We make crop-spraying equipment and sell it through farm dealers, who also repair it. They ask for a four-rotor spraying drone with a 22-litre tank that one grower can carry in a pickup and run alone.

1. Volume: 1,000 a year.
2. Payload: 22 litres of spray, 22 kg.
3. Ready to fly with battery and empty tank: at most 27.5 kg.
4. Full thrust: at least 1.5 times the take-off weight.
5. Flying size: at most 2.2 x 2.2 m over the turning rotors. Stowed with the tank out, but nothing else removed: 1,350 x 850 x 650 mm. One person stows it without tools.
6. It must take our battery: 14 cells, 51.8 V, 22 Ah, 8.5 kg; 236.3 x 115.7 x 290.8 mm overall, 220 x 95 mm below its head, with a notch in each end and plug blades pointing down under the head's rear overhang.
7. Up to 8 L/min through standard bayonet flat-fan tips. The rotors' wash must drive the spray into the crop. One charge must outlast a full tank at 3 L/min.
8. Tank and battery changed in the field by one person in gloves, without tools.
9. It must stand on a 15° slope with a full tank, clear the ground by 220 mm, and survive a landing at twice its full weight on the feet of one side.
10. Position to a few centimetres, heading without a compass, height over the crop, and warning of obstacles ahead and behind.
11. Pesticide, fertiliser, dust, rain and sun, 0 to 40 °C.
12. Dealers repair it with ordinary hand tools.
13. Works cost below 3,000 dollars without battery and remote control.

We have sheet-metal, machining, welding, tube and assembly shops. Regular suppliers do castings, forgings, plastics, rubber, composites, springs, electronics and finishing.

**Design reasoning**

I start with the weight. The brief allows 27.5 kg plus 22 kg of spray. My own sum of the pieces comes to 30.1 kg, so I size for a take-off mass of 52.1 kg, or 511 N. Hovering then takes 128 N a rotor. I set full thrust at 216 N a rotor.

**Rotors inside 2.2 m**

Large slow propellers save battery. I choose 900 mm, with the rotors at x ±548 and y ±550. The discs stay 196 mm apart and the craft is 2,000 mm over its rotors. Propellers of 1,000 mm with the same gap would take 2,196 mm, all the room there is.

I estimate 6.7 kW hovering at 49.5 kg, which is about 7.2 kW at 52.1 kg. The battery holds 22 Ah x 51.8 V = 1,140 Wh. With 85% of it used, that lasts 8.1 minutes even if the tank never got lighter. A tank at 3 L/min lasts 7.3. Propellers of 750 mm need about 1.2 times the power and give 6.7 minutes on the same sum, so they lose.

Each motor drives its propeller directly. Hovering at 49.5 kg takes about 5 N·m at 2,850 rpm, and 5.3 N·m at 52.1 kg, against 5.5 rated. That 4% rests on an estimate, so the motors' heat at 40 °C is still to be tested. Full thrust at 3,800 rpm takes 5 x (3,800/2,850)² = 8.9 N·m, against a peak of 9. At 100 rpm/V that speed needs 38 V of the 51.8. The two 6001 bearings, rated 2.4 kN static each, carry 216 N of thrust easily.

**A frame with a hole through it**

Tank and battery are the heavy loads, so they sit in the middle and low. The tank's sump and the battery both hang through the frame. I could put a hinge at each corner of a long frame round that opening, with four equal arms. The arm loads would then have to pass round the hole. Instead all four hinges stand at or ahead of the sump, in a short stiff box. The price is a longer rear arm: 722 mm from hinge station to rotor, against 495 in front.

The box is two 3 mm decks of 6061 with 50 mm between them, and box sections and hinge forks bolted in. The rear arm's root moment is 216 N x 0.722 m = 156 N·m. Over 53 mm between the decks' middles it becomes 2.9 kN of push and pull. Decks are laser cut, so a change of layout needs no tool.

**Folding the arms**

With fixed arms the spray bars alone reach 1,370 mm across, against 850 allowed. Arms that fold down fail too: the rear one is 722 mm long and its hinge is only 447 above the ground. So the hinges are upright. Front arms swing 110° rearward and rear arms 30° inward, with the blades laid along them. That gives about 1,225 x 755 x 590 mm.

Upright hinges also keep lift from working against the lock. The 12 mm pin turns in two bronze bushes whose middles are 18 mm apart. If the pin took the whole 156 N·m, each bush would see 8.7 kN, or 60 MPa over 12 x 12 mm. The fork's sleeves hold the pin 46 mm apart, so it bends with 3.4 kN x 14 mm = 47 N·m, about 280 MPa. Stainless 420 hardened to 48 HRC stands several times that. An M8 screw with a knob, beside the tube, pulls the socket onto a steel insert, which is the stop. A dowel keeps the screw in the arm. Disc springs under the pin's nut give friction, so a folded arm stays put.

The arm is a 40 x 1.2 mm tube. At the socket's mouth the moment is 216 N x 654 mm = 141 N·m, and 141,000/1,378 mm³ = 102 MPa. In 7075-T6 that leaves a factor of more than four against yield. The 18 mm hose hole just inside the socket and fatigue aren't in that sum, and have to be worked out before release. A carbon tube would do it too, but costs more, and this tube is simply sawn and drilled. Sockets and forks are milled 6061, and each tube is bonded and cross-bolted into its socket.

At the arm's end a die-cast mount clamps round the tube, carries the finned controller case with the motor on top, and holds the spray bar's stem below. At 4,000 mounts and 4,000 cases a year, casting beats milling such shapes from solid.

**Blades**

The blades fold, so each hangs on a 14 mm steel post held by the hub below and a plate above. A blade of about 0.12 kg, centred 0.19 m out, pulls 0.12 x 0.19 x 398² = 3.6 kN at 3,800 rpm. That is 26 MPa on 14 x 10 mm of bore. I mould them in PPS with 40% glass, which is stiff and takes up almost no water; filled nylon softens when wet. A solid root would cool slowly and leave voids, so flutes core it from both faces.

**Tank, battery and spray**

The tank is rotationally moulded HDPE with a 3 mm wall. It resists the chemicals, and the mould is far cheaper than a blow mould at 1,000 a year. Handle, sump and neck are part of it. To get 22 litres in, its tail has to lie over the battery. Ending the tank ahead of the battery would cost about 4 litres and the filler's place. So the tank lifts out first, then the battery. One acetal moulding under the deck has a springy catch for each. A self-closing coupling under the tank finds its socket through a funnel. The decks guide the battery with 0.4 mm a side.

Two diaphragm pumps give 4 L/min each at 5 bar. That is 33 W of hydraulic work from a 90 W motor. Each pump feeds the two arms on its side through a flow meter. The hoses run inside the arms to a bar under each rotor, eight nozzles in all, about 280 mm below the blades. Eight 02 tips pass 8 L/min at about 4.7 bar, so little pressure is left for losses. I have to work these out; above 0.3 bar, full flow needs 03 tips.

**Legs**

Four bent tubes, 28 x 1.3 mm in 6061, join two skids. The landing case puts 511 N on each of two feet. The bend stands 132 mm off that force: 67 N·m over 696 mm³ is 97 MPa. The welded spigot at the top of the rear leg sees 51 MPa. The front foot plate sees at least 83 MPa beside its weld, where 6061 yields near 110.

**Wires and sensors**

Two heavy leads run from the battery socket along the frame's sides to a power board under a hatch. From there two leads and a signal cable go through each arm. A rear fold takes 20 mm of lead, and the waves in the tube hold 28; front arms have a loop in the frame.

Two satellite antennas stand about 0.55 m apart on the rear arms and give heading. Radars look ahead, back and down. The flight controller rides on foam under the nose at about 28 Hz, well below the blades' 95 Hz.

**Assembly and service**

The bottom deck is filled and closed with the top deck, and then the legs go on. Arms are built complete on the bench and pinned in. Looms, pumps, tray and nose follow, and blades, battery and tank come last. Machine screws take hex keys and nuts take spanners. Tube and socket are bonded, so they are replaced as one.

**Check against the brief**

1. Volume: met; the processes suit 1,000 a year.
2. Payload: to be tested. The tank should hold 22.2 litres, a thin margin for a rotational moulding; if samples hold less than 22, its roof must rise.
3. Mass: missed, 30.1 kg against 27.5, and carbon arm tubes wouldn't cure it, as the four aluminium ones weigh only about 1 kg together. Before release I need your answer: will you accept 30.1 kg, the weight on which thrust and flight time are reckoned here? If not, I have to work out where 2.6 kg can come off.
4. Thrust: 4 x 216/511 = 1.69, to be tested. The motors have almost no torque left there.
5. Size: met, 2,000 x 2,000 mm flying (limit 2,200 x 2,200) and 1,225 x 755 x 590 stowed (limit 1,350 x 850 x 650). Knobs free the arms without tools; stowing by one person is to be tried.
6. Battery: not fully shown. Its 220 x 95 mm body has 0.4 mm a side in the decks, but a 2.5 mm key at each end of their opening needs a channel down the pack; if yours has none, the decks must be cut without keys. I need your drawing of its ends, notches and plug blades, and its current rating, which must cover about 140 A hovering and 330 A peak.
7. Spray: 8 L/min, the wash and 8.1 minutes of flight are to be tested. Below about 3.7 L/min these tips run under 1 bar, so a set of eight 01 tips must come with each craft, and a 100-mesh strainer to snap in for the 80-mesh one, which is too coarse for them (neither is in the model yet); these tips pass 3 L/min at about 2.6 bar.
8. Changing tank and battery: no tools needed, but working the catches in gloves is to be tested, and a part-full tank has to be lifted to reach the battery, by one hand while the other draws the catch. The catch must be changed to stay open by itself.
9. Ground: slope and clearance met. Even with all its weight 600 mm up, it tips sideways only at atan(224/600) = 20°, against 15°. Clearance is about 245 mm, against 220. The landing is to be tested, as the front foot plates have little to spare. Their full stress must be worked out first, and the 5 mm plates made thicker if it reaches yield.
10. Position and sensing: to be tested.
11. Weather and chemicals: to be tested.
12. Repair: met, with two ready-made spares. Bolted units change with hand tools, but the hose ends are crimped and the hinge bushes pressed in. So we supply dealers with each arm hose ready crimped to its bar tee, with a new ear clip that pincers close, and each tube and socket with its bushes and the lock screw's ball plunger fitted, and a new lamp to glue in. A worn bush then costs a whole tube.
13. Cost: not costed. Aluminium arms, the rotational tank, laser-cut decks and moulded blades serve it.

The blade root also needs a spin and fatigue test before anyone flies it.

The other tests and the costing must be done before release too. The model is still the 30.1 kg craft.

design.py (build123d, millimetres) builds the pieces and their assembly, and ends with product, the parts list, where each made piece names the folder of its shop programs. Part 1 of 5:

FILE: design.py
"""Four-rotor crop spraying drone with a 22 litre tank. The nose points to -y; the craft's left side is +x."""
import contextlib
import functools
from math import cos, radians, sin, tan

from build123d import *


# Axes
ROTOR_X, ROTOR_Y, ARM_Z = 548, 550, 447
FRONT_SWEEP, REAR_SWEEP = -35, 57  # arm headings, from the cross axis
FRONT_REACH, REAR_REACH = 495, 722  # hinge to rotor
FRONT_FOLD, REAR_FOLD = 110, 30
BLADE_HEADINGS = (97, 13, 54, 36)  # front left, front right, rear left, rear right

# Tank: each body is a list of facets (a point, the outward direction), mirrored about x = 0
TANK_WALL, TANK_Z, MOUTH_D = 3, 481, 86
TANK_BELLY = [((150, 0, 0), (1, 0, 0)), ((150, -55, 0), (30, -1, 0)), ((150, 0, 613), (1, 0, 2)), ((0, 0, 648), (1, 0, 30)), ((0, 0, TANK_Z), (0, 0, -1)), ((0, -239, 0), (1, -30, 0)),
              ((150, -192, 0), (11, -20, 0)), ((0, -185, 643), (1, -22, 20)), ((150, -88, 613), (6, -6, 10)), ((0, 79, 0), (1, 40, 0)), ((100, 79, 500), (8, 32, -22))]
TANK_TAIL = [((147, 70, 0), (10, 1, 0)), ((147, 70, 0), (30, -1, 0)), ((0, 85, 546), (1, 7, -40)), ((0, 208, 0), (1, 20, 0)), ((122, 188, 0), (1, 1, 0)),
             ((0, 0, 693), (1, 0, 30)), ((135, 0, 662), (1, 0, 2)), ((150, 62, 612), (3, -16, 20)), ((0, 20, 0), (0, -1, 0))]
TANK_RIDGE = [((64, 0, 600), (5, 0, 1)), ((0, -190, 648), (1, -22, 20)), ((0, 0, 655), (1, 0, 30)), ((0, -232, 0), (0, -1, 0)), ((0, 0, 540), (0, 0, -1)), ((0, 50, 0), (0, 1, 0))]
TANK_PLINTH = [((0, 0, 620), (0, 0, -1)), ((0, 0, 684), (1, 0, 30)), ((74, 0, 682), (2, 0, 1)), ((0, 13, 680), (4, -20, 20)), ((0, 190, 0), (0, 1, 0))]
TANK_SUMP = [((0, 0, 570), (0, 0, 1)), ((101, 0, TANK_Z), (60, 0, -1)), ((0, -66, 0), (1, -40, 0)), ((0, 76, 0), (1, 40, 0)),
             ((0, 0, 270), (1, 0, -10)), ((0, -60, 290), (1, -5, -10)), ((90, -54, 0), (20, -13, 0))]
TANK_R, PLINTH_R, SUMP_R = 18, 10, 28
SUMP_FRONT = [(7, -64, 6), (12, -54, 4), (29, -54, 4), (34, -58, 6), (56, -57.5, 6), (61, -52, 4), (120, -50)]  # the middle rib, a channel and a step; the channel strips from the mould
SUMP_LEDGE, SUMP_BLENDS = ((0, -54, 388), (0, 1, 1)), (2.5, 4.5)  # above it the sump fills its bay
TANK_BLENDS = {"tail": 16, "ridge": 10, "plinth": 8, "sump": 8, "grip": 4, "post": 5, "neck": 2, "drain": 2}
GRIP_D, GRIP_R, GRIP_PATH = 30, 22, [(-192, 618), (-118, 701), (4, 701), (40, 657)]
POST_Y, POST_Z, POST_D = -136, (630, 680), 22  # fills the grip's front corner
NECK_AT, NECK_LEAN, NECK_D, NECK_H = (0, 104, 690), 5, 115, 40
DRAIN_Y, DRAIN_Z, DRAIN_D, DRAIN_BORE = 7, 257, 54, 38
FILLER_THREAD, DRAIN_THREAD = (5, -20, 2), (4, -10, 1.25)  # pitch, start below the cap's sealing face, turns
RIB_H, RIB_W, THREAD_TAPER = 1.5, (1.2, 2.4), 2  # the threads' section and taper
OUTLET_Y, OUTLET_D, BOSS_D, BOSS_H, BOSS_FLANGE = -115, 18, 25, 12, (36, 2.5)  # an M18 x 1.5 spin-weld boss
COUPLING_D, CUP_D, COUPLING_HOLES, LIP = 16, 32, (24, 38), 1.5  # the coupling floats in a rubber grommet in each deck
TANK_NOTCH = [((95, 0, 0), (-1, 0, 0)), ((120, 0, 0), (1, 0, 0)), ((95, 0, 404), (-1, 0, -30)), ((95, 0, 418), (-1, 0, 1)),
              ((95, -24, 0), (-1, -3, 0)), ((95, 0, 0), (-1, 3, 0))]  # for the catch, in the sump's left side
NOTCH_R = 1.5

# Nose
NOSE_WALL, NOSE_LIP = 2.5, 9.5  # the lower edge turns in by the lip
NOSE_FLANKS = [((150, -200, 0), (8, -1, 0)), ((121, -415, 480), (15, -20, -5)), ((0, -476, 488), (5, -24, -6)), ((0, -185, 0), (0, 1, 0)), ((0, 0, 620), (0, 0, 1))]
NOSE_CHIN = ((0, -440, 396), (0, 1, -19))
NOSE_ROOF = [(-480, [(0, 486), (56, 481), (62, 473), (72, 470), (114, 454), (160, 436)]),  # sections: crown, ridge's edge, valley, and three points across the cheek
             (-340, [(0, 549), (65, 542), (73, 526), (83, 524), (128, 506), (160, 491)]),
             (-180, [(0, 607), (73, 598), (89, 570), (101, 570), (144, 553), (160, 546)])]
NOSE_R = {"front": 240, "corner": 21, "chin": 18, "ridge": 7, "valley": 2, "brow": 4, "scoop": 6, "mouth": 4}
NOSE_SCOOP = [((61, -459, 476), (-20, 7, 0)), ((111, -421, 470), (20, 7, 2)), ((61, -459, 478), (2, 2, 20)), ((90, -419, 405), (-9, 12, -21)),
              ((90, -412, 450), (-11, 20, 4)), ((0, -500, 0), (0, -1, 0))]  # inner and outer wall, brow, sill, floor, mouth
NOSE_SILL = [(-500, 396), (-339, 404.5, 12), (-322, 479, 4), (-100, 483)]  # the lower edge, seen from the side
NOSE_BACK = [(0, -240), (70, -238), (170, -183)]  # the rear edge, seen from above

# Blade: sections (radius from the rotor's axis, chord, thickness, angle, rise)
BLADE_AT, ROOT_D, SHANK_W = 35, 40, 39
ROOT_T, ROOT_FLAT, BLADE_PIN, ROOT_PLAY = 10, 46, 14, 0.25  # the eye has two flats for its washers
SHANK_ROWS = [(12, SHANK_W, 12, 0, 0), (BLADE_AT, SHANK_W, 12, 0, 0), (58, SHANK_W, 9, 0, 0)]
BLADE_ROWS = [*SHANK_ROWS, (80, 46, 7.8, 8, -0.5), (110, 61, 5.4, 18, 0), (145, 76, 4.4, 20.5, 0), (190, 75, 4.4, 18, 1),
              (250, 65, 4.4, 15, 4), (320, 52, 4.3, 12, 8), (390, 38, 3.5, 10, 12), (430, 27, 2.7, 9, 15), (450, 14, 2, 9, 16)]  # moulded coarse, as it untwists 1 degree at full speed
BLADE_EDGE, SHANK_EDGE, SHANK_TO = 0.9, 12, 190  # the trailing edge grows blunt toward the shank, for stiffness
EDGE_CROWN = 0.2  # the trailing edge is crowned by this share of its thickness, for draft
FLUTES = {1: [((9, 6.5), (5.5, 7.5)), ((9, -6.5), (-8.5, 2.5))],  # in the top: where each starts (x, y), and where its floor has run out (y, z)
          -1: [((7.5, 12.5), (12.5, 4)), ((12, 0), (0, 0.5)), ((7.5, -12.5), (-20.5, -8))]}  # in the underside
FLUTE_W, FLUTE_END, FLUTE_FLOOR, FLUTE_ROUND = 2.3, 105, 0.8, 0.4  # the floor starts so far past the blade's middle, and is rounded by this share of the width
HEEL_FLUTE = (13.4, 200, 3.6)  # round the eye, in its top, away from the side that lift stretches: radius, angle, width
AEROFOIL = [(0.03, 0.66), (0.11, 0.95), (0.25, 1), (0.5, 0.75), (0.78, 0.27)]  # share of the chord, share of the thickness; the mass lies forward, against flutter

# Centre frame: two decks with box sections and the hinge forks between them
DECK_T, FRAME_H, BOX_W, BOX_WALL = 3, 50, 20, 1.5
FLOOR_Z, CEILING_Z = ARM_Z - FRAME_H / 2, ARM_Z + FRAME_H / 2
UNDER_Z, TOP_Z = FLOOR_Z - DECK_T, CEILING_Z + DECK_T
SLEEVE_D, SLEEVE_WALL = 8, 1  # tubes in the box sections take the clamp of the bolts
RAIL_X, RAIL_W, RAIL_FROM, RAIL_TO, RAIL_BOLTS = 125, 15, -6, 180, (3, 100, 168)
CROSS_L, CROSS_Y, CROSS_BOLT_X, WAY_X, WAY_D = 152, (-291, -81), 64, (-36, 0, 36), 22
TAIL_W, TAIL_L, TAIL_BOLT_X, TAIL_BOLT_GAP = 40, 270, 92, 24
TAIL_Y = RAIL_TO + TAIL_W / 2
DECK_X, DECK_FRONT, DECK_TONGUE = 137, -303, [(100, -325), (124, -348), (120, -382), (70, -408)]
SUMP_BAY, SUMP_BAY_Y, BAY_LINK = [(84, -66.5), (102.5, -38.5), (102.5, 76.5)], 5, 160  # follows the sump
BATTERY_PLAY, BATTERY_POSTS, POST_PROUD = 0.4, (16, 30), 2.5  # each deck has a key between the pack's unequal corner posts
HATCH, HATCH_LAP, HATCH_FOAM, HATCH_GAP = (136, 118, 6), 12, 2, 1.4
HATCH_SCREWS = [(a * x, b * y) for x, y in ((74.5, 40), (40, 65.5)) for a in (1, -1) for b in (1, -1)]
SENSOR_WAY, LEAD_WAY, SIGNAL_WAY, WEEP_D, WEEP_HOLES = (77, -246), (76, -141), (97, -85), 5, [(30, -140), (50, -274)]  # through the bottom deck
CLINCH = {3: (4.2, 6.3, 1.5), 4: (5.4, 7.9, 2)}  # self-clinching nuts: hole, body, height
PAD_D, PADS = 20, [(105, -170), (122, 30)]
CLEAR = {3: 3.4, 4: 4.5, 5: 5.5, 6: 6.6, 8: 9}  # ISO 273 medium
COVER_T, COVER_H, COVER_KNEE, COVER_HOLE = 1.5, 49, -25, 3.8
LOOM_D, LOOM_WALL, LOOM_R, LOOM_X, LOOM_Z = 16, 1.2, 25, 146, 394
LOOM_MOUTH, LOOM_KNEE, LOOM_TIES = (-45, 408), -10, (45, 85, 150)
LOOM_TURN, LOOM_HOLE, LOOM_IN, CLIP_W, CLIP_T = 190, 17, 8, 12, 2
CATCH_T, CATCH_H, CATCH_WALL, CATCH_W, CATCH_RAMP, CATCH_TAB, CATCH_OPEN = 2.8, 14, 3, 16, 4.5, (17, 12), 4.6  # tab: reach, drop
CATCHES = {"tank catch": (102.5, 48, -12, 96), "battery catch": (110.5, 76, 135, 103.5)}  # the arm's inner face, its root, its tooth, the tooth's tip
CATCH_SCREWS, CATCH_BOSS = [(113, 53), (113, 65)], 9
GUIDE_W, GUIDE_FROM, GUIDE_TO, GUIDE_H, GUIDE_WALL = 20, 82, 200, (31, 10), 3
ANGLE_LEG, ANGLE_T, ANGLE_L, ANGLE_SCREW_Z, SKIRT_SCREW_Y = 22, 4, 16, 12, -365

# Arm hinge; x runs along the arm from the pivot's station
HINGE_Y, FORK_W, FORK_BACK, EAR_R, FORK_GAP, WEB_FACE, WEB_T, WEB_BORE = 33, 90, -45, 12, 34, -11.6, 8, 26
WEB_RECESS = (31, 3)  # for the lips of the two cable grommets
FORK_SCREWS, COVER_SCREW_X, COVER_SCREW_Z = [(-38, 32), (-38, -32)], -16.3, 10
FORK_EYE = (-32.5, 18)  # a lightening hole: place, diameter
LUG_R, LUG_END, LUG_CORNER, TONGUE_END, RING_D, RING_FLAT = 11.5, 28, 3, 14, 47, 46
BARREL_D, BARREL_END, SOCKET_BORE, CROSS_BOLT_AT, HOSE_IN, HOSE_HOLE = 45, 68, 40.2, 22, 49, 18
PIN_D, PIN_PLAY, PIN_HEAD, PIN_THREAD, PIN_PITCH, BUSH_D, BUSH_L, BUSH_FLANGE = 12, 0.02, (18, 3), (10, 18), 1, 14, 12, (20, 1)
PIVOT_WASHER, DISC_SPRING, DISC_RISE = (10.5, 20, 2), (10.2, 20, 1.1), 0.1  # two discs clamp the hinge with 3 kN, so it turns with 10 N m
SLEEVE_SEAT, DOWEL_HOLE, BUSH_TIGHT = BUSH_D - 0.03, BUSH_D + 0.03, 0.04  # the sleeves are pressed into the fork, and pass through both decks as dowels
TONGUE_T = FORK_GAP - 4 * BUSH_FLANGE[1]
PIN_Z = FORK_GAP / 2 + BUSH_L
PIN_L = 2 * PIN_Z - 0.5
LOCK_Y, LOCK_THREAD, LOCK_PITCH, LOCK_HOLE, LOCK_KNOB, LOCK_TURNS, LOCK_INSERT = -35, (8, 11), 1.25, 8.3, (22, 12), 7, (12, 1.5)  # insert: thread, pitch
LOCK_L = LUG_END + LUG_R + WEB_T
WAIST_D, WAIST, KEEPER_D, KEEPER_AT = 6, (6, 18.5), 4, (20, -29.9)  # a dowel beside its waist keeps the lock screw in the arm
DETENT_R, DETENT, DETENT_BALL, DIMPLES, DIMPLE = 8, (5, 6), 4, 8, (3, 2)  # a ball plunger clicks into dimples under the knob
LEAD_IN, RELIEF_W, RELIEF_R = 0.5, 2, 0.5

# Arm and drive unit; x runs along the arm from the rotor's axis, z from the arm's
ARM_D, ARM_WALL, ARM_END, HOSE_OUT, LEAD_X, LEAD_HOLE = 40, 1.2, 49, -68, -22, 22
MOUNT_D, MOUNT_FROM, SADDLE_Z, SADDLE_W, SADDLE_T = 45, -45, 24, 66, 4
STRAP_X, STRAP_W, STRAP_D, STRAP_RIB_D, STRAP_GROOVE = 34, 18, 47, 52, 9  # the two clamp bands, each with a rib along both edges
MOUNT_RIBS, MOUNT_RIB_D, MOUNT_RIB_W = range(-15, 21, 7), 50, (2.4, 3.6)  # widths at crest and root
KEEL, KEEL_W, GUSSET = [(-42, -25), (-21, -49), (5, -49), (14, -36)], 10.5, (21, -39, 2)  # gusset: reach, foot, thickness
PINCH_X, PINCH_Y, PINCH_Z, PINCH_LUG = (-34, 17, 43), 8, -29.5, (10, 13)
STEM_X, STEM_Z, STEM_CUP, STEM_SCREW_Y, STEM_SCREW_Z = -8, -51, (25, 29), 13.2, -44.5  # the cup's size at its mouth and at the sleeve
SLIT, KEEL_GAP, STRAP_POCKET, LEAD_BOSS, CLOCK_Y, CLOCK_BOSS, SPOT_D, SKIM = 2, 5.5, (10, 42, 12), 27, 25, 10.5, 8, 0.4
CASE_FROM, CASE_TO, CASE_H, CASE_WALL, CASE_ROOF, CASE_R, LID_T, DRAFT = -84, 42, 24, 2.2, 3, 8, 2, 1
CASE_SCREWS = [(x, y) for x in (STRAP_X, -STRAP_X, -76) for y in (28, -28)]
ESC_SCREWS, ESC_Z, BOARD_T, PHASE_X, PHASE_HOLE = [(-74, 0), (32, 0)], 7, 1.6, -31, 14
FIN_T, FIN_PITCH, FIN_H, SIDE_FIN, CASE_BOSS, DIE_DRAFT = 2.8, 6, 4, 1.2, 4.2, 2
PHASE_PCD, CASE_LEADS = 6, {"left": (1, 5.5, 5), "right": (1, -5.5, 5), "signal": (-5, 0, 4), "lamp": (7, 0, 2.5)}  # each lead's place and size in its seal
MOTOR_D, MOTOR_H, MOTOR_PCD, HUB_PCD, SHAFT_D, BEARING, BEARING_Z = 102, 39, 40, 30, 12, (28, 8), (2, 24)  # shaft, bearings (6001) and bolt circles
MOTOR_Z = SADDLE_Z + LID_T + CASE_H
HUB_W, HUB_END_D, HUB_T, HUB_WEB, HUB_CHANNEL, PLATE_T, PLATE_W, PLATE_EYE = 42, 28, 8, 5, 38, 3, 32, 16
POST_HEAD, POST_SPIGOT, POST_TIGHT, POST_TAP, POST_SINK, POST_EDGE, PLATE_HOLE = (18, 1.5), (10, 2.8), 0.04, 14, 0.1, 0.3, 10.1  # hub and plate hold each blade post in double shear
THRUST_WASHER, BLADE_FLOAT, WAVE, WAVE_SEAT = (14.3, 26, 1), 0.1, (14.4, 20), 21  # the spring lies sunk in the hub and takes up only the float
WAVE_T, WAVE_STRIP = 1.3, 0.2
PLATE_Z = HUB_T + BLADE_FLOAT + 2 * THRUST_WASHER[2] + ROOT_T
LAMP_D, LAMP_RIM, LAMP_SPIGOT, LAMP_WALL, LAMP_HOLE, LENS_D, LENS_H, LAMP_BOARD_D = 44, 9, 10, 2, 18, 39, 20, 33
LAMP_BED = 0.5  # room for the sealant round spigot and lens
ANTENNA_AT, ANTENNA_LEAN, CLAMP_L, CLAMP_W, CLAMP_WALL, CLAMP_GAP, CLAMP_EAR, CLAMP_SCREW_Y = -500, 3, 35, 66, 3, 1, 12, 29
ANTENNA_HOLE, ANTENNA_FEED, COAX_D = 4, 7.5, 3  # the lead enters so far under the antenna's seat
BAND_AT, BAND_W, BAND_EAR, BAND_LEAN = 82, 9, 32, 30
PEDESTAL, UNDER_CONE = [(32, 0), (29, 56)], [(47, 0), (45, 19, 12), (24, 46)]  # diameters at heights over the arm's axis
CONE_WALL, CONE_BLEND = 2.5, 1.2

# Spray bar
STEM_D, STEM_L, STEM_COLLAR, STEM_SLOT = 19, 57, (22, 2), (9, 3, 30)
STEM_BORE, STEM_PLUG = 12, 14
TEE_D, TEE_L, TEE_WAY, TEE_NECK, TEE_SPIGOT, TEE_BOSS, BAR_START = 16, 84, 10, 13, 14, (20, 16), 9
SPIGOT_BARB = STEM_BORE + 1  # the tee's spigot stretches the rubber stem
VALVE_THREAD, VALVE_CORE, VALVE_DEPTH, VALVE_STUB, VALVE_NOSE = 14, 12.5, 9, 6.5, (8.2, 25)  # M14 x 1.5
BAR_D, BAR_WALL, BAR_RUN, BAR_R, BAR_DROOP, NOZZLE_SET = 12, 1.2, (51, 31), 100, 14, 9
COTTER_AT, COTTER_LUG, COTTER = (4, 6.9), (6.6, 16), (2.9, 16)  # from the tube's end and from its axis; the screw lies in a notch of the tube
NOTCH, COTTER_PILOT, COTTER_WINDOW = (4, 0.6), 2.3, (14.9, 7.6)  # window: place, size
BAR_SEAL, SEAL_SHOULDER, SEAL_SPIGOT, SEAL_WAY = (7, 1.5), (9.3, 3), (7.2, 7), 4  # an O-ring on a spigot seals in the tube's bore
BAR_Z = STEM_Z - STEM_L - TEE_NECK
BARB, FEED_D, FEED_BARB = (6.8, 12), 14, 10.6  # for hoses of 8 x 6 and 14 x 10
HOSE_D, SUCTION_D, SUCTION_WALL, PUSH_IN = 8, 12, 2, 10

# Landing gear
TRACK, HOOP_LEAN, LEG_D, LEG_WALL, LEG_R, SKID_D, SKID_WALL = 448, 14.5, 28, 1.3, 100, 25, 1.5
LEG_RAKE, KNEE_Y = {-1: 58, 1: 53}, {-1: -318, 1: 308}  # front, rear
TOE, TOE_BOLT, SKID_IN = 56, 26, 48
SPIGOT_D, SPIGOT_WALL, SPIGOT_L, SPIGOT_BOLT, LEG_SHORT, FOOT_T = 25, 4, 65, 42, 18, 5
FRONT_FOOT = [(-48, -41), (-24, -41), (2, -15), (2, 15), (-24, 41), (-48, 41)]
REAR_FOOT = [(82, 178), (113, 178, 2), (113, 157), (140, 157), (149, 236), (104, 236), (82, 220)]
FOOT_PIN = (2, 8)  # two spring pins place and clock each spigot for welding
COLLAR_D, COLLAR_L, COLLAR_ROOT, COLLAR_RIBS, COLLAR_PITCH, COLLAR_WINDOW = 58, 66, 46, (22, 10), 21, 14

# Pumps, radars, battery and electronics
PUMP_X, PUMP_Y, PUMP_Z, PUMP_W, PUMP_H, PUMP_IN, PUMP_OUT = 88, -178, 271, 44, 128, 9, 44
PUMP_SCREWS = [(y, z) for y in (-18, 18) for z in (28, 64)]
HANGER_T, HANGER_W, HANGER_FLANGE, HANGER_Z, HANGER_HOLE, HANGER_R = 2, 60, 22, 262, (14, 20), 8
HANGER_WAISTS = [(281, 26, 18), (317, 33, 24), (377, 69, 98)]  # round bights in both edges: height, place across, diameter
HANGER_WINDOWS = [(317, 34, 20), (377, 52, 20)]  # height, length, width
PUMP_HEAD_Z, PUMP_HEAD_D, PUMP_HEAD_L, PUMP_CRANK_D = 24, 40, 58, 36
PUMP_BOLTS = [*((x, PUMP_HEAD_L / 2, PUMP_HEAD_Z + z) for x in (-10, 10) for z in (-10, 10)), (-5, 22, 53), (-5, 22, 68)]
METER_REACH, METER_PORTS, METER_TOP, METER_D, METER_SENSOR = 40, 27, 24, 38, (16, 34)  # sensor: place along the inlet, height
DRIVER, DRIVER_AT, DRIVER_STEP = (30, 42, 112), (71, -107), (14, 62)
DRIVER_SCREW_X, DRIVER_GLAND = 23, (12, 6)
YOKE_W, YOKE_SIDE = 54, [(-349, 0, 0), (-349, 22, 10), (-373, 78, 8), (-409, 78, 8), (-409, 53, 6), (-423, 38, 10), (-406, 19, 8), (-406, 0, 0)]  # the cheek's corners: place, drop, radius
CAMERA_AT, RADAR_AT, SENSOR = (-409, 37), (-398, 66), (40, 28, 36)  # each tilts on its two screws: place, drop; their width, height and length
SENSOR_FRONT, CAMERA_LENS = 14, (16, 19)  # ahead of the screws; the lens has its diameter first
TAIL_RADAR_X = 24
BATTERY, BATTERY_BODY, BATTERY_HEAD, BATTERY_Y, BATTERY_Z = (236.3, 115.7, 290.8), (220, 95), (228, 68), 128, 264
BATTERY_WELL, BATTERY_GRIP = (116, 74, 40), (140, 16, 10)
DOCK_W, DOCK_H, DOCK_FLOOR, DOCK_BOLT_X, DOCK_BUSH, SPOUT_Y = 72, 22, 3, 46, (8, 14), 204
CONTACT_X, CONTACT_BLADE, DATA_BLADE, PILOT_X, PILOT, FUNNEL = 13, (12, 3, 14), (4, 3, 9), 29, (6, 18), 1.5
TRAY, TRAY_Y, TRAY_WALL, TRAY_RIM, TRAY_R, SEAL_T, GROMMET_D = (156, 84, 51), -355, 2, 8, 10, 1.6, 16
TRAY_FEET, TRAY_LID_SCREWS = [(-18, -12), (18, -12), (-62, 31), (62, 31)], [(x, y) for x in (-84, 84) for y in (-28, 28)] + [(x, y) for x in (-20, 20) for y in (-45, 45)]
FOAM_T, FOAM_GAP, RUBBER_T, FOOT_BOSS, TRAY_VENT, LID_TAB = 3, 2, 2, 12.5, (5, 13), 16
FC_BOARD, FC_HOLES, FC_Y, FC_PLUG_X, FC_LINK_Y = (66, 58), (56, 48), -7, 27, 25
DAMPER, DAMPER_AT, DAMPER_PLATE_T, FC_SPACER = (12, 12, 8), (16, 20), 3, 3  # foam pads under a steel plate: about 28 Hz against 95 Hz from the blades
FC_Z = TRAY_WALL + DAMPER[2] + DAMPER_PLATE_T + FC_SPACER
MODULE, MODULE_X, MODULE_Y = (36, 44, 38), 55, -16
POWER_BOARD, POWER_HOLES, POWER_Y, SPACER_H = (130, 114), [(59, -51), (32, 51)], -209, 8
MOTOR_PLUG_X, MOTOR_PLUG_Y, PUMP_PLUG, TERMINAL, LINK_PLUG = 40, {-1: -8, 1: 36}, (54, 14), (18, 42), (8.5, -51)
SIGNAL_PLUGS = {"front left": (27, -8), "front right": (-27, -8), "rear left": (27, 24), "rear right": (-27, 24), "left pump": (27, 8), "right pump": (-27, 8),
                "left meter": (13, -8), "right meter": (-13, -8), "front radar": (13, 8), "terrain radar": (-13, 8), "battery": (13, 24), "rear radar": (-13, 24), "level": (0, 24)}
SLACK_FROM, SLACK_PITCH, SLACK_WAVES = 44, 40, 7  # the waves in each arm give 28 of lead, of which a rear fold takes 20
SERVICE_LOOP = (84, 136, -158)  # inner side, outer side and back of the loop that gives a front fold its 66
PLUG_H, MOTOR_PLUG_SIZE, PUMP_PLUG_SIZE, PLUG_HEEL = 7.3, (40, 21, 11), (24, 13.4, 5.2), 2.5  # mated JST GH, XT90PW and XT30PW
XT90_PINS, XT90_TABS, XT30_PINS, XT30_TABS = (10.9, 3.8), (9.4, 18.9, 1.4, 0.6), (5, 1.9), (5, 11, 1)  # pins: pitch, hole; anchors: ahead, apart, hole
TERMINAL_PITCH, TERMINAL_HOLE = 4, 2.2
CAP_H, CAP_WALL, CAP_RIBS, VENT_D, DRAIN_CAP_H, CAP_PLAY = 31, 3, 36, 12, 16, 0.1
CAP_RIB, CAP_RIB_W, CAP_LAG = 0.95, (0.8, 2.4), 1.7  # the caps' thread strips off the core, and lies so far behind the neck's
CAP_BEAD = (0.4, 3)  # it keeps the gasket in: its play round the neck, its place below the sealing face

ON, UP, DOWN = (Align.CENTER, Align.CENTER, Align.MIN), (0, 0, 1), (0, 0, -1)
SIDES = (1, -1)
CORNERS = [(end, side) for end in (-1, 1) for side in SIDES]
CORNER_NAMES = ["front left", "front right", "rear left", "rear right"]
SWEEP, REACH = {-1: FRONT_SWEEP, 1: REAR_SWEEP}, {-1: FRONT_REACH, 1: REAR_REACH}
HEADINGS = [SWEEP[end] if side > 0 else 180 - SWEEP[end] for end, side in CORNERS]
TIPS = [Pos(side * ROTOR_X, end * ROTOR_Y, ARM_Z) * Rot(0, 0, heading) for (end, side), heading in zip(CORNERS, HEADINGS)]
ROOTS = [tip * Pos(-REACH[end], 0, 0) for tip, (end, _) in zip(TIPS, CORNERS)]
NECK, FLIP = Pos(*NECK_AT) * Rot(-NECK_LEAN, 0, 0), Rot(180, 0, 0)
FILLER, DRAIN = NECK * Pos(0, 0, NECK_H + SEAL_T), Pos(0, DRAIN_Y, DRAIN_Z - SEAL_T) * FLIP


def point(place, *xyz):
    return (place * Pos(*xyz)).position


def heading_of(place, way=UP):
    return point(place, *way) - place.position


def facing(at, way):
    return Plane(origin=at, z_dir=way).location


def plan(place, x, y):
    return tuple(point(place, x, y, 0))[:2]


def both_sides(points):
    return [(side * x, y) for side in SIDES for x, y in points]


def turned(*profile):
    """A solid of revolution about z, from (radius, z) corners."""
    with BuildPart() as part:
        with BuildSketch(Plane.XZ):
            add(outline(profile))
        revolve(axis=Axis.Z)
    return part.part


def ring(bore, outside, height, z=0):
    return turned((bore / 2, z), (outside / 2, z), (outside / 2, z + height), (bore / 2, z + height))


def blend(edges, radius):
    """Rounds a seam, from the first of its edges at which the round will close."""
    seam = sorted(edges, key=lambda e: [round(-v, 2) for v in e.center()])
    for k in range(len(seam) - 1):
        with contextlib.suppress(ValueError):
            return fillet(seam[k:] + seam[:k], radius)
    return fillet(seam[::-1], radius)


def bores(holes):
    """What drills and taps take away. A hole is (mouth, direction, diameter, depth), and the thread's depth if it is tapped."""
    cuts = []
    for at, along, d, depth, *thread in holes:
        core = {3: 2.5, 4: 3.3, 5: 4.2, 6: 5}[d] if thread else d
        wall = [(d / 2, 0), (d / 2, thread[0]), (core / 2, thread[0])] if thread else [(d / 2, 0)]
        cuts.append(facing(at, along) * turned((0, 0), *wall, (core / 2, depth - 0.3 * core), (0, depth)))
    return cuts


def outline(corners, radius=0):
    """A sketch through corners (x, y), or (x, y, radius) where one has a radius of its own."""
    with BuildSketch() as sketch:
        with BuildLine():
            Polyline(*[c[:2] for c in corners], close=True)
        make_face()
        for x, y, *own in corners:
            if r := own[0] if own else radius:
                fillet(sketch.vertices().sort_by_distance((x, y, 0))[0], r)
    return sketch.sketch


# Where the nose cover's four angles stand: on its inner wall, x pointing inward
CHEEK_AT, CHEEK_WAY = Vector(NOSE_FLANKS[0][0]), Vector(NOSE_FLANKS[0][1]).normalized()
ANGLE_SCREW = Vector(*plan(ROOTS[0], *FORK_SCREWS[0]), TOP_Z)
ANGLE_HOLE = round((CHEEK_AT - ANGLE_SCREW).dot(CHEEK_WAY) - NOSE_WALL, 2)
SKIRT_HEEL = Vector(CHEEK_AT.X - (SKIRT_SCREW_Y - CHEEK_AT.Y) * CHEEK_WAY.Y / CHEEK_WAY.X, SKIRT_SCREW_Y, FLOOR_Z) - CHEEK_WAY * NOSE_WALL
ANGLES = [Plane((side * heel.X, heel.Y, heel.Z), x_dir=(-side * CHEEK_WAY.X, -CHEEK_WAY.Y, 0), z_dir=UP).location
          for heel in (ANGLE_SCREW + CHEEK_WAY * ANGLE_HOLE, SKIRT_HEEL) for side in SIDES]
NOSE_HOLES = [(point(at, -NOSE_WALL - 0.1, 0, ANGLE_SCREW_Z), heading_of(at, (1, 0, 0)), CLEAR[3], 2 * NOSE_WALL) for at in ANGLES]
TANK_HOLES = [(point(NECK.inverse(), 0, y, z - 0.1), heading_of(NECK.inverse()), d, d) for y, z, d in ((DRAIN_Y, DRAIN_Z, DRAIN_BORE), (OUTLET_Y, TANK_Z, BOSS_D))]
TANK_HOLES.append(((0, 0, NECK_H + 0.1), DOWN, MOUTH_D, NECK_H))


def cut_block(facets, inset=0, sides=SIDES):
    """A block cut to its facets, or to planes that lie so far inside them."""
    planes = {(s * p[0], p[1], p[2], s * n[0], n[1], n[2]) for p, n in facets for s in sides}
    with BuildPart() as block:
        Box(2000, 2000, 2000)
        for plane in sorted(planes):
            way = Vector(plane[3:]).normalized()
            split(bisect_by=Plane(Vector(plane[:3]) - way * inset, z_dir=way), keep=Keep.BOTTOM)
    return block.part


def faceted(facets, radius, inset=0, sides=SIDES):
    """A block cut to its facets, with all edges rounded; with inset, the room inside a wall of that thickness."""
    with BuildPart() as block:
        add(cut_block(facets, radius, sides))
        offset(amount=radius - inset, kind=Kind.ARC)
    return block.part


def tank_grip(inset):
    with BuildPart() as grip:
        with BuildLine(Plane.YZ) as path:
            FilletPolyline(*GRIP_PATH, radius=GRIP_R)
        with BuildSketch(Plane(path.line @ 0, z_dir=path.line % 0)):
            Circle(GRIP_D / 2 - inset)
        sweep(path=path.line)
    return grip.part


def helical_rib(root, crest, widths, pitch, start, turns):
    """A coarse tapered thread; the radii hold at its start, and the widths are at its crest and at its root."""
    tip, base = widths
    with BuildPart() as rib:
        with BuildLine() as path:
            Helix(pitch, pitch * turns, crest, center=(0, 0, start), cone_angle=-THREAD_TAPER)
        with BuildSketch(Plane.XZ):
            Polygon((root, start - base / 2), (crest + tip / 20, start - tip / 2), (crest - tip / 20, start + tip / 2), (root, start + base / 2), align=None)
        sweep(path=path.line, is_frenet=True)
    return rib.part


def thread_crest(neck, helix, z):
    """The radius of a neck's thread at a height under the cap's sealing face."""
    pitch, start, turns = helix
    return neck / 2 + RIB_H + (start + pitch * turns - z) * tan(radians(THREAD_TAPER))


def thread_rib(neck, *helix):
    return helical_rib(neck / 2 - 2 * LEAD_IN, thread_crest(neck, helix, helix[1]), RIB_W, *helix)


def tank_sump(inset):
    """The sump, with upright channels and steps in its front."""
    half = [*SUMP_FRONT, (SUMP_FRONT[-1][0], -SUMP_FRONT[-1][0])]
    with BuildPart() as flutes:
        with BuildSketch():
            add(outline(half + [(-x, *rest) for x, *rest in half[::-1]]))
            if inset:
                offset(amount=inset, kind=Kind.INTERSECTION)
        extrude(amount=TANK_Z, dir=UP)
        split(bisect_by=Plane(SUMP_LEDGE[0], z_dir=SUMP_LEDGE[1]).offset(inset), keep=Keep.BOTTOM)
        fillet(flutes.faces().sort_by(Axis.Z)[-1].edges(), SUMP_BLENDS[0] + inset)
    with BuildPart() as sump:
        add(faceted(TANK_SUMP, SUMP_R, inset))
        add(flutes.part, mode=Mode.SUBTRACT)
        blend(sump.edges(Select.NEW), SUMP_BLENDS[1] - inset)
    return sump.part


@functools.cache
def tank_body(inset=0):
    """The tank's outside, or the room in it; its origin is the root of the neck, which points along z."""
    def spout(d, root, end):
        return turned((0, root), (d / 2 - inset, root), (d / 2 - inset, end, inset / 3), (0, end))

    lobes = {"tail": faceted(TANK_TAIL, TANK_R, inset), "ridge": faceted(TANK_RIDGE, PLINTH_R, inset), "plinth": faceted(TANK_PLINTH, PLINTH_R, inset),
             "sump": tank_sump(inset), "grip": tank_grip(inset),
             "post": Pos(0, POST_Y) * ring(0, POST_D - 2 * inset, POST_Z[1] - POST_Z[0], POST_Z[0]), "neck": NECK * spout(NECK_D, -NECK_H, NECK_H - inset),
             "drain": Pos(0, DRAIN_Y, DRAIN_Z) * spout(DRAIN_D, DRAIN_D, inset)}
    with BuildPart() as body:
        add(faceted(TANK_BELLY, TANK_R, inset))
        for name, lobe in lobes.items():
            add(lobe)
            blend(body.edges(Select.NEW), TANK_BLENDS[name] + inset)
        add(faceted(TANK_NOTCH, NOTCH_R, -inset, sides=(1,)), mode=Mode.SUBTRACT)
        blend(body.edges(Select.NEW), 1)
        if not inset:
            add([FILLER * thread_rib(NECK_D, *FILLER_THREAD), DRAIN * thread_rib(DRAIN_D, *DRAIN_THREAD)])
    return body.part.transform_shape(Matrix(NECK.inverse().wrapped.Transformation()))


def make_tank():
    with BuildPart() as tank:
        add(tank_body())
        add(tank_body(TANK_WALL), mode=Mode.SUBTRACT)
        add(bores(TANK_HOLES), mode=Mode.SUBTRACT)
    return tank.part


def nose_flanks(inset, floor):
    """The bowed front, the two corner faces and the sides, down to a floor."""
    with BuildPart() as flanks:
        add(cut_block([*NOSE_FLANKS, floor], inset))
        uprights = lambda: [e for e in flanks.edges() if abs((e % 0).Z) > 0.9 and e.center().Y < NOSE_SILL[1][0]]
        fillet([e for e in uprights() if abs(e.center().X) > 1], NOSE_R["corner"] - inset)
        fillet([e for e in uprights() if abs(e.center().X) < 1], NOSE_R["front"] - inset)
    return flanks.part


def nose_roof(inset):
    """What lies under the crowned ridge, its two valleys and the cheeks."""
    rows = [(y, [(max(x - 0.6 * inset, 0), z - inset) for x, z in points]) for y, points in NOSE_ROOF]
    with BuildPart() as roof:
        for y, (crown, edge, *cheek) in rows:
            with BuildSketch(Plane.XZ.offset(-y)):
                with BuildLine():
                    Line(edge, cheek[0])
                    Spline(*cheek)
                    foot = Line(cheek[-1], (cheek[-1][0], PUMP_Z)) @ 1
                    mirror(about=Plane.YZ)
                    ThreePointArc(edge, crown, (-edge[0], edge[1]))
                    Line(foot, (-foot.X, foot.Y))
                make_face()
        loft()
        y, (_, edge, valley, *_) = rows[1]
        for (x, z), radius in ((edge, NOSE_R["ridge"] - inset), (valley, NOSE_R["valley"] + inset)):
            fillet([roof.edges().sort_by_distance((side * x, y, z))[0] for side in SIDES], radius)
    return roof.part


@functools.cache
def nose_body(inset=0):
    scoop = faceted(NOSE_SCOOP, NOSE_R["scoop"], -inset, sides=(1,))
    with BuildPart() as body:
        add(nose_flanks(inset, NOSE_CHIN))
        ahead = lambda edges: [e for e in edges if e.center().Y < NOSE_BACK[0][1]]
        fillet(ahead(body.faces().sort_by(Axis.Z)[0].edges()), NOSE_R["chin"] - inset)
        add(nose_roof(inset), mode=Mode.INTERSECT)
        roof = [f for f in body.faces() if f.normal_at().Z > 0.1]
        fillet(ahead(e for e in body.edges() if sum(e in f.edges() for f in roof) == 1), NOSE_R["brow"] - inset)
        add([scoop, scoop.mirror(Plane.YZ)], mode=Mode.SUBTRACT)
        blend(body.edges(Select.NEW), NOSE_R["mouth"] - inset)
    return body.part


def nose_plan():
    """What lies ahead of the cover's rear edge."""
    return plate(outline([*NOSE_BACK[::-1], *[(-x, y) for x, y in NOSE_BACK[1:]], (-170, -490), (170, -490)]), 700)


@functools.cache
def nose_outline():
    """What lies ahead of the cover's rear edge and above its lower edge."""
    with BuildPart() as room:
        with BuildSketch(Plane.YZ):
            add(outline([*NOSE_SILL, (NOSE_SILL[-1][0], 650), (NOSE_SILL[0][0], 650)]))
        extrude(amount=200, both=True)
        add(nose_plan(), mode=Mode.INTERSECT)
    return room.part


def nose_opening():
    """The opening inside the lower lip."""
    (x, y, z), down = NOSE_CHIN
    with BuildPart() as opening:
        add(nose_flanks(NOSE_LIP, ((x, y, z - 2 * NOSE_LIP), down)))
        split(bisect_by=Plane.XY.offset(z + 1.2 * NOSE_LIP), keep=Keep.BOTTOM)
    return opening.part


def make_nose_cover():
    with BuildPart() as cover:
        add(nose_body())
        add(nose_outline(), mode=Mode.INTERSECT)
        add(nose_body(NOSE_WALL), mode=Mode.SUBTRACT)
        add(nose_opening(), mode=Mode.SUBTRACT)
        add(bores(NOSE_HOLES), mode=Mode.SUBTRACT)
    return cover.part


def blade_point(row, along, above, hand):
    """A point of a blade section: along the chord from the leading edge (0 to 1), and above its cambered middle line."""
    radius, chord, _, angle, rise = row
    lead = SHANK_W / 2 / chord if radius < 100 else 0.35
    u, v, a = (lead - along) * chord, above + chord * angle / 120 * along * (1 - along), radians(angle)
    return Vector(radius - BLADE_AT, hand * (u * cos(a) - v * sin(a)), rise + u * sin(a) + v * cos(a))


def blade_section(row, hand):
    edge = BLADE_EDGE + (SHANK_EDGE - BLADE_EDGE) * max(0, (SHANK_TO - row[0]) / (SHANK_TO - BLADE_AT)) ** 3
    half = [(along, max(share * row[2], edge if along >= 0.5 else 0) / 2) for along, share in AEROFOIL] + [(1 - EDGE_CROWN * edge / row[1], edge / 2)]
    points = [blade_point(row, along, above, hand) for along, above in (*half[::-1], (0, 0), *((a, -h) for a, h in half))]
    with BuildSketch(Plane.YZ.offset(points[0].X)) as section:
        with BuildLine():
            add(Edge.make_spline([Vector(p.Y, p.Z) for p in points], parameters=list(range(len(points)))))
            ThreePointArc(*[(p.Y, p.Z) for p in (points[-1], blade_point(row, 1, 0, hand), points[0])])
        make_face()
    return section.sketch.face()


def flute(slot, width):
    """A drafted groove with a rounded floor, which lies on z = 0."""
    with BuildPart() as groove:
        extrude(slot, amount=ROOT_T, dir=UP, taper=-DRAFT)
        fillet(groove.edges().group_by(Axis.Z)[0], FLUTE_ROUND * width)
    return groove.part


def blade_flutes(hand, face):
    """They core the shank from below and above in turn, so that it is a corrugated wall whose ribs run unbroken from the eye into the aerofoil."""
    cuts = []
    for (x0, y0), (y1, z1) in FLUTES[face]:
        start, end = Vector(x0, hand * y0, -face * FLUTE_FLOOR), Vector(FLUTE_END, hand * y1, z1)
        run = end - start
        with BuildSketch() as slot:
            SlotCenterToCenter(run.length, FLUTE_W)
        cuts.append(Plane((start + end) / 2, x_dir=run, z_dir=run.cross(Vector(0, 0, face)).cross(run)) * flute(slot.sketch, FLUTE_W))
    if face > 0:
        radius, wrap, width = HEEL_FLUTE
        with BuildSketch() as bow:
            SlotArc(Edge.make_circle(radius, start_angle=180 - wrap / 2, end_angle=180 + wrap / 2), width)
        cuts.append(Pos(0, 0, -FLUTE_FLOOR) * flute(bow.sketch, width))
    return cuts


def blade(hand):
    """One skin from heel to tip: the shank swells into the eye without a step."""
    heel = ROOT_D / 2 - ROOT_T * tan(radians(DRAFT))
    with BuildPart() as part:
        loft([blade_section(row, hand) for row in BLADE_ROWS])
        with Locations(*[(0, 0, way * ROOT_T) for way in SIDES]):
            Box(ROOT_FLAT, ROOT_FLAT, ROOT_T, mode=Mode.SUBTRACT)
        with BuildSketch(Plane.YZ):
            add(outline([(heel, -ROOT_T), (ROOT_D, -ROOT_T), (ROOT_D, ROOT_T), (heel, ROOT_T), (ROOT_D / 2, 0)]))
        revolve(axis=Axis.Z, revolution_arc=180, mode=Mode.SUBTRACT)
        for face in SIDES:
            add(blade_flutes(hand, face), mode=Mode.SUBTRACT)
        Hole((BLADE_PIN + ROOT_PLAY) / 2)
    return part.part


def make_blade_ccw():
    return blade(1)


def make_blade_cw():
    return blade(-1)


# Centre frame

COVER_X, COVER_FRONT = plan(ROOTS[0], COVER_KNEE, FORK_W / 2)
COVER_END = WEB_FACE - 0.2
COVER_TABS = (COVER_END - COVER_KNEE, (plan(ROOTS[2], COVER_END, -FORK_W / 2)[0] - COVER_X) / cos(radians(REAR_SWEEP)))
COVER_REAR = plan(ROOTS[2], COVER_END - COVER_TABS[1], -FORK_W / 2)[1]
COVER_ANGLES = (90 + FRONT_SWEEP, 90 - REAR_SWEEP)
CROSS_BOLTS = both_sides([(CROSS_BOLT_X, y) for y in CROSS_Y])
TAIL_BOLTS = both_sides([(TAIL_BOLT_X, TAIL_Y + way * TAIL_BOLT_GAP / 2) for way in SIDES])
CONTACT_Y = BATTERY_Y - BATTERY_BODY[1] / 2 + BATTERY[1] - 8
DOCK_BOLTS, SPOUTS = both_sides([(DOCK_BOLT_X, TAIL_Y)]), both_sides([(CONTACT_X, SPOUT_Y)])
BOX_BOLTS = CROSS_BOLTS + TAIL_BOLTS + DOCK_BOLTS + both_sides([(RAIL_X, y) for y in RAIL_BOLTS])
HANGER_X = PUMP_X - PUMP_W / 2
HANGER_SCREWS = both_sides([(HANGER_X - HANGER_HOLE[0], PUMP_Y + way * HANGER_HOLE[1]) for way in SIDES])
DRIVER_SCREWS = both_sides([(DRIVER_AT[0] + way * DRIVER_SCREW_X, DRIVER_AT[1]) for way in SIDES])
POWER_SCREWS = both_sides([(x, POWER_Y + y) for x, y in POWER_HOLES])


def pierced(blank, *patterns):
    """The blank with round holes: each pattern is (diameter, places)."""
    with BuildSketch() as sketch:
        add(blank)
        for d, places in patterns:
            with Locations(*places):
                Circle(d / 2, mode=Mode.SUBTRACT)
    return sketch.sketch


def plate(flat, thickness):
    with BuildPart() as part:
        extrude(flat, amount=thickness, dir=UP)
    return part.part


def on_forks(*points):
    return both_sides([plan(root, *p) for root in ROOTS[::2] for p in points])


def battery_plan(play=0):
    """The pack's body seen from above, with a channel down each end between its corner posts."""
    x, y = (size / 2 + play for size in BATTERY_BODY)
    front, rear = BATTERY_POSTS[0] + 3 * play - y, y - BATTERY_POSTS[1] - 3 * play
    half = [(x, -y, DECK_T), (x, front), (x - POST_PROUD, front), (x - POST_PROUD, rear), (x, rear), (x, y, DECK_T)]
    return outline(half + [(-x, *rest) for x, *rest in half[::-1]], LEAD_IN)

def deck_flat(nose, dowel):
    front, rear, half = ROOTS[0], ROOTS[2], FORK_W / 2
    ear_x, ear_y = plan(rear, EAR_R, 0)
    edge = [*nose, (*plan(front, EAR_R, -half), EAR_R), (*plan(front, EAR_R, half), EAR_R), (COVER_X + COVER_T, COVER_FRONT), (COVER_X + COVER_T, COVER_REAR),
            (*plan(rear, EAR_R, -half), EAR_R), (DECK_X, ear_y + (ear_x - DECK_X) / tan(radians(REAR_SWEEP))), (DECK_X, RAIL_TO + TAIL_W)]
    with BuildSketch() as deck:
        add(outline(edge + [(-x, *rest) for x, *rest in edge[::-1]], DECK_T))
        add(outline([(0, SUMP_BAY[0][1] - 2), *SUMP_BAY, *[(-x, y) for x, y in SUMP_BAY[::-1]]], SUMP_R), mode=Mode.SUBTRACT)
        add(Pos(0, BATTERY_Y) * battery_plan(BATTERY_PLAY), mode=Mode.SUBTRACT)
        with Locations((0, SUMP_BAY[-1][1])):
            Rectangle(BAY_LINK, SUMP_R, mode=Mode.SUBTRACT)
    return pierced(deck.sketch, (CLEAR[5], on_forks(*FORK_SCREWS) + BOX_BOLTS), (dowel, on_forks((0, HINGE_Y))), (LOOM_HOLE, SPOUTS))


def top_deck_flat(dowel=DOWEL_HOLE):
    with BuildSketch() as deck:
        add(deck_flat([(CROSS_L / 2, DECK_FRONT, 0)], dowel))
        with Locations((0, POWER_Y)):  # the power board comes out through it
            RectangleRounded(*HATCH, mode=Mode.SUBTRACT)
    return pierced(deck.sketch, (CLINCH[3][0], [(x, POWER_Y + y) for x, y in HATCH_SCREWS]), (COUPLING_HOLES[1], [(0, OUTLET_Y)]))


def bottom_deck_flat(dowel=DOWEL_HOLE):
    return pierced(deck_flat([*DECK_TONGUE[::-1], (DECK_TONGUE[0][0], DECK_FRONT - 2)], dowel), (COUPLING_HOLES[0], [(0, OUTLET_Y)]), (CLEAR[3], POWER_SCREWS),
                   (CLEAR[5], both_sides([plan(ANGLES[2], ANGLE_HOLE, 0)])), (CLINCH[4][0], HANGER_SCREWS + DRIVER_SCREWS + CATCH_SCREWS),
                   (4, [(x, TRAY_Y + y) for x, y in TRAY_FEET]), (GROMMET_D, both_sides([SENSOR_WAY, LEAD_WAY, SIGNAL_WAY])),
                   (DRIVER_GLAND[0] + 1, both_sides([DRIVER_AT])), (WEEP_D, both_sides(WEEP_HOLES)))


def make_top_deck():
    return plate(top_deck_flat(), DECK_T)


def make_bottom_deck():
    return plate(bottom_deck_flat(), DECK_T)


def hatch_lid_flat():
    with BuildSketch() as lid:
        RectangleRounded(HATCH[0] + 2 * HATCH_LAP, HATCH[1] + 2 * HATCH_LAP, HATCH_LAP)
    return pierced(lid.sketch, (CLEAR[3], HATCH_SCREWS))


def make_hatch_lid():
    return plate(hatch_lid_flat(), COVER_T)


def make_hatch_gasket():
    with BuildSketch() as gasket:
        add(hatch_lid_flat())
        RectangleRounded(*HATCH, mode=Mode.SUBTRACT)
    return plate(gasket.sketch, HATCH_FOAM)


def box_section(width, start, end, holes):
    """A length of box section along x."""
    with BuildPart() as part:
        with BuildSketch(Plane.YZ.offset(start)):
            Rectangle(width, FRAME_H)
            Rectangle(width - 2 * BOX_WALL, FRAME_H - 2 * BOX_WALL, mode=Mode.SUBTRACT)
        extrude(amount=end - start)
        add(bores(holes), mode=Mode.SUBTRACT)
    return part.part


def upright_holes(places, d=SLEEVE_D + 0.3):
    return [((x, y, FRAME_H / 2), DOWN, d, FRAME_H + d) for x, y in places]


RAIL_HOLES = upright_holes([(y, 0) for y in RAIL_BOLTS])
CROSS_HOLES = upright_holes(both_sides([(CROSS_BOLT_X, 0)])) + [((x, -BOX_W / 2, 0), (0, 1, 0), WAY_D, BOX_W + 10) for x in WAY_X]
TAIL_HOLES = (upright_holes([(x, y - TAIL_Y) for x, y in TAIL_BOLTS + DOCK_BOLTS]) + upright_holes([(x, y - TAIL_Y) for x, y in SPOUTS], LOOM_HOLE)
              + [((side * TAIL_RADAR_X, way * TAIL_W / 2, 0), (0, -way, 0), CLEAR[d], d) for side in SIDES for way, d in zip(SIDES, (4, 8))]
              + [((0, TAIL_W / 2, 0), (0, -1, 0), 12, 6)])


def make_side_rail():
    return box_section(RAIL_W, RAIL_FROM, RAIL_TO, RAIL_HOLES)


def make_cross_member():
    return box_section(BOX_W, -CROSS_L / 2, CROSS_L / 2, CROSS_HOLES)


def make_rear_member():
    return box_section(TAIL_W, -TAIL_L / 2, TAIL_L / 2, TAIL_HOLES)


def make_frame_sleeve():
    return ring(SLEEVE_D - 2 * SLEEVE_WALL, SLEEVE_D, FRAME_H)


def channel(base, flanges, angles, thickness, width):
    """Sheet that lies on z = 0, with a flange bent up at each end of x; sizes are outside, the inner radius is the thickness."""
    def side(way, length, angle):
        a = radians(angle)
        tip = (way * (base / 2 + length * cos(a)), length * sin(a))
        return [(way * base / 2, 0, 2 * thickness), tip, (tip[0] - way * thickness * sin(a), tip[1] + thickness * cos(a)),
                (way * (base / 2 - thickness * tan(a / 2)), thickness, thickness)]

    with BuildPart() as part:
        with BuildSketch(Plane.XZ):
            add(outline(side(-1, flanges[0], angles[0])[::-1] + side(1, flanges[1], angles[1])))
        extrude(amount=width / 2, both=True)
    return part.part


def make_side_cover():
    base = COVER_REAR - COVER_FRONT
    with BuildPart() as cover:
        add(channel(base, COVER_TABS, COVER_ANGLES, COVER_T, COVER_H))
        for way, tab, angle in zip((-1, 1), COVER_TABS, COVER_ANGLES):
            with Locations(Pos(way * base / 2, 0, 0) * Rot(0, -way * angle, 0) * Pos(way * (tab + COVER_SCREW_X - COVER_END), 0, 0)):
                with GridLocations(0, 2 * COVER_SCREW_Z, 1, 2):
                    Cylinder(COVER_HOLE / 2, 4 * COVER_T, mode=Mode.SUBTRACT)
    return cover.part


def bent_tube(d, wall, radius, runs, bends, holes=()):
    """A tube that starts along x: straights, with a bend toward +y (or away, if negative) between each two."""
    with BuildPart() as tube:
        with BuildLine() as path:
            last = Line((0, 0), (runs[0], 0))
            for angle, run in zip(bends, runs[1:]):
                arc = JernArc(last @ 1, last % 1, radius, angle)
                last = Line(arc @ 1, arc @ 1 + (arc % 1) * run)
        with BuildSketch(Plane.YZ):
            Circle(d / 2)
            Circle(d / 2 - wall, mode=Mode.SUBTRACT)
        sweep(path=path.line)
        if holes:
            add(bores(holes), mode=Mode.SUBTRACT)
    return tube.part


def make_bay_catch():
    """Two springy arms under the deck, whose ramped teeth drop into notches of tank and battery; a finger draws each back by its tab."""
    def block(x0, x1, y0, y1):
        return outline([(x0, min(y0, y1)), (x1, min(y0, y1)), (x1, max(y0, y1)), (x0, max(y0, y1))])

    (inner, start, *_), (outer, end, *_) = CATCHES.values()
    half, (reach, drop), lean = CATCH_W / 2, CATCH_TAB, CATCH_H * tan(radians(DRAFT))
    with BuildPart() as catch:
        with BuildSketch() as arms:
            add(block(inner, outer + CATCH_T, end - CATCH_T, end))
            for face, root, tooth, _ in CATCHES.values():
                add(block(face, face + CATCH_T, end, tooth + (half if tooth > root else -half)))
            fillet(arms.vertices(), 1)
        extrude(amount=CATCH_H, taper=DRAFT)
        extrude(block(inner + 1, CATCH_SCREWS[0][0] + CATCH_BOSS / 2 + 1, start, end - 1), amount=CATCH_WALL, taper=DRAFT)
        with Locations(*[(x, y, CATCH_H) for x, y in CATCH_SCREWS]):
            add(post(CATCH_BOSS, -CATCH_H))
            add(post(CLEAR[4], -CATCH_H), mode=Mode.SUBTRACT)
        for face, _, tooth, tip in CATCHES.values():
            extrude(block(tip + 1.5, face + reach + CATCH_WALL, tooth - half + 1, tooth + half - 1), amount=CATCH_WALL, taper=DRAFT)
            extrude(block(face + reach, face + reach + CATCH_WALL, tooth - half + 1, tooth + half - 1), amount=-drop, taper=DRAFT)
            for y in (tooth - half + 1.5, tooth - CATCH_WALL / 2, tooth + half - 1.5 - CATCH_WALL):
                loft([block(tip, face + 1, y, y + CATCH_WALL).face(), Pos(0, 0, CATCH_H) * block(tip + CATCH_RAMP, face + 1, y + lean, y + CATCH_WALL - lean).face()])
    return catch.part


def make_battery_guide():
    lean = GUIDE_H[0] * tan(radians(DRAFT))
    half = [(GUIDE_W / 2, 0), (GUIDE_W / 2 - lean, GUIDE_H[0]), (GUIDE_W / 2 - GUIDE_WALL + lean, GUIDE_H[0]), (GUIDE_W / 2 - GUIDE_WALL, GUIDE_WALL, 1)]
    with BuildPart() as guide:
        with BuildSketch(Plane.XZ.offset(-GUIDE_TO)):
            add(outline(half + [(-x, *rest) for x, *rest in half[::-1]]))
        extrude(amount=GUIDE_TO - GUIDE_FROM)
        with BuildSketch(Plane.YZ):
            add(outline([(GUIDE_FROM, 0), (GUIDE_TO, 0), (GUIDE_TO - 2, GUIDE_H[1], 4), (GUIDE_FROM + 2, GUIDE_H[0], 6)]))
        extrude(amount=GUIDE_W, both=True, mode=Mode.INTERSECT)
        with Locations(*[(0, y) for y in RAIL_BOLTS[1:]]):
            Hole(CLEAR[5] / 2)
    return guide.part


ANGLE_HOLES = [((ANGLE_HOLE, 0, ANGLE_T), DOWN, CLEAR[5], 2 * ANGLE_T), ((0, 0, ANGLE_SCREW_Z), (1, 0, 0), 3, 2 * ANGLE_T, ANGLE_T + 1.5)]


def make_cover_angle():
    with BuildPart() as angle:
        with BuildSketch(Plane.XZ):
            Rectangle(ANGLE_LEG, ANGLE_T, align=Align.MIN)
            Rectangle(ANGLE_T, ANGLE_LEG, align=Align.MIN)
        extrude(amount=ANGLE_L / 2, both=True)
        add(bores(ANGLE_HOLES), mode=Mode.SUBTRACT)
    return angle.part


# Arm hinge

FLANGE_T = (FRAME_H - FORK_GAP) / 2
FORK_HOLES = ([((COVER_SCREW_X, side * FORK_W / 2, z), (0, -side, 0), 3, 11, 8) for side in SIDES for z in (COVER_SCREW_Z, -COVER_SCREW_Z)])


def fork_section(stock=0):
    """An H; the extrusion has stock in the tongue's slot, which is milled."""
    with BuildSketch() as section:
        with Locations(((FORK_BACK + EAR_R) / 2, 0)):
            Rectangle(EAR_R - FORK_BACK, FRAME_H)
        for face, way, gap in ((WEB_FACE + stock, 1, FORK_GAP - 2 * stock), (WEB_FACE - WEB_T, -1, FORK_GAP)):
            with Locations((face + way * FRAME_H / 2, 0)):
                RectangleRounded(FRAME_H, gap, 1, mode=Mode.SUBTRACT)
    return section.sketch


def make_hinge_fork():
    with BuildPart() as fork:
        with BuildSketch(Plane.XZ):
            add(fork_section())
        extrude(amount=FORK_W / 2, both=True)
        fillet(fork.edges().filter_by(Axis.Z).group_by(Axis.X)[-1], EAR_R)
        with Locations(Plane.YZ.offset(WEB_FACE)):
            CounterBoreHole(WEB_BORE / 2, WEB_RECESS[0] / 2, WEB_RECESS[1])
            with Locations((LOCK_Y, 0)):
                Hole(LOCK_INSERT[0] / 2)
        for d, places in ((SLEEVE_SEAT, [(0, HINGE_Y)]), (5, FORK_SCREWS), (FORK_EYE[1], [(FORK_EYE[0], 0)])):
            with Locations(*places):
                Hole(d / 2)
        add(bores(FORK_HOLES), mode=Mode.SUBTRACT)
    return fork.part


def socket_section():
    with BuildSketch() as section:
        Circle(RING_D / 2)
        Rectangle(2 * RING_D, RING_FLAT, mode=Mode.INTERSECT)
        Rectangle(2 * (HINGE_Y + LUG_R) + 1, TONGUE_T + 1)
        Circle(WEB_BORE / 2, mode=Mode.SUBTRACT)
    return section.sketch


def tongue_plan(end):
    """Seen from above: a square lug for the lock screw, and a round one whose flank lies on the fork's web when the arm is folded."""
    slope, side = radians(FRONT_FOLD - 90), -HINGE_Y - LUG_R
    flank = lambda x: HINGE_Y + LUG_R / cos(slope) - x * tan(slope)
    return outline([(-LUG_R, side, LUG_CORNER), (end, side), (end, flank(end)), (-LUG_R, flank(-LUG_R), LUG_R)])


def make_arm_socket_left():
    with BuildPart() as socket:
        with BuildSketch(Plane.YZ.offset(-LUG_R)):
            add(socket_section())
        extrude(amount=LUG_R + LUG_END)
        extrude(tongue_plan(LUG_END), amount=RING_D, both=True, mode=Mode.INTERSECT)
        with Locations(*[(TONGUE_END, 0, way * TONGUE_T) for way in SIDES]):
            Box(RING_D, FORK_W, TONGUE_T, align=(Align.MAX, Align.CENTER, Align.CENTER), mode=Mode.SUBTRACT)
        with Locations(Plane.YZ):
            add(ring(WEB_BORE, BARREL_D, BARREL_END - LUG_END, LUG_END))
            add(turned((0, TONGUE_END + 2), (SOCKET_BORE / 2, TONGUE_END + 2), (SOCKET_BORE / 2, BARREL_END - LEAD_IN), (SOCKET_BORE / 2 + LEAD_IN, BARREL_END), (0, BARREL_END)), mode=Mode.SUBTRACT)
        for d, place in ((BUSH_D, (0, HINGE_Y)), (CLEAR[4], (CROSS_BOLT_AT, 0)), (KEEPER_D - 0.02, KEEPER_AT)):
            with Locations(place):
                Hole(d / 2)
        with Locations(Plane.YZ.offset(LUG_END)), Locations((LOCK_Y, 0)):
            Hole(LOCK_HOLE / 2)
            with Locations((0, DETENT_R)):
                Hole(DETENT[0] / 2, DETENT[1])
        with Locations((HOSE_IN, 0, -RING_D / 2)):
            Cylinder(HOSE_HOLE / 2, RING_D, mode=Mode.SUBTRACT)
    return socket.part


def make_arm_socket_right():
    with BuildPart() as socket:
        mirror(make_arm_socket_left(), about=Plane.XZ)
    return socket.part


def relief(r, z):
    """The outline of an undercut below a shoulder."""
    return [(r, z, RELIEF_R), (r, z - RELIEF_W, RELIEF_R)]
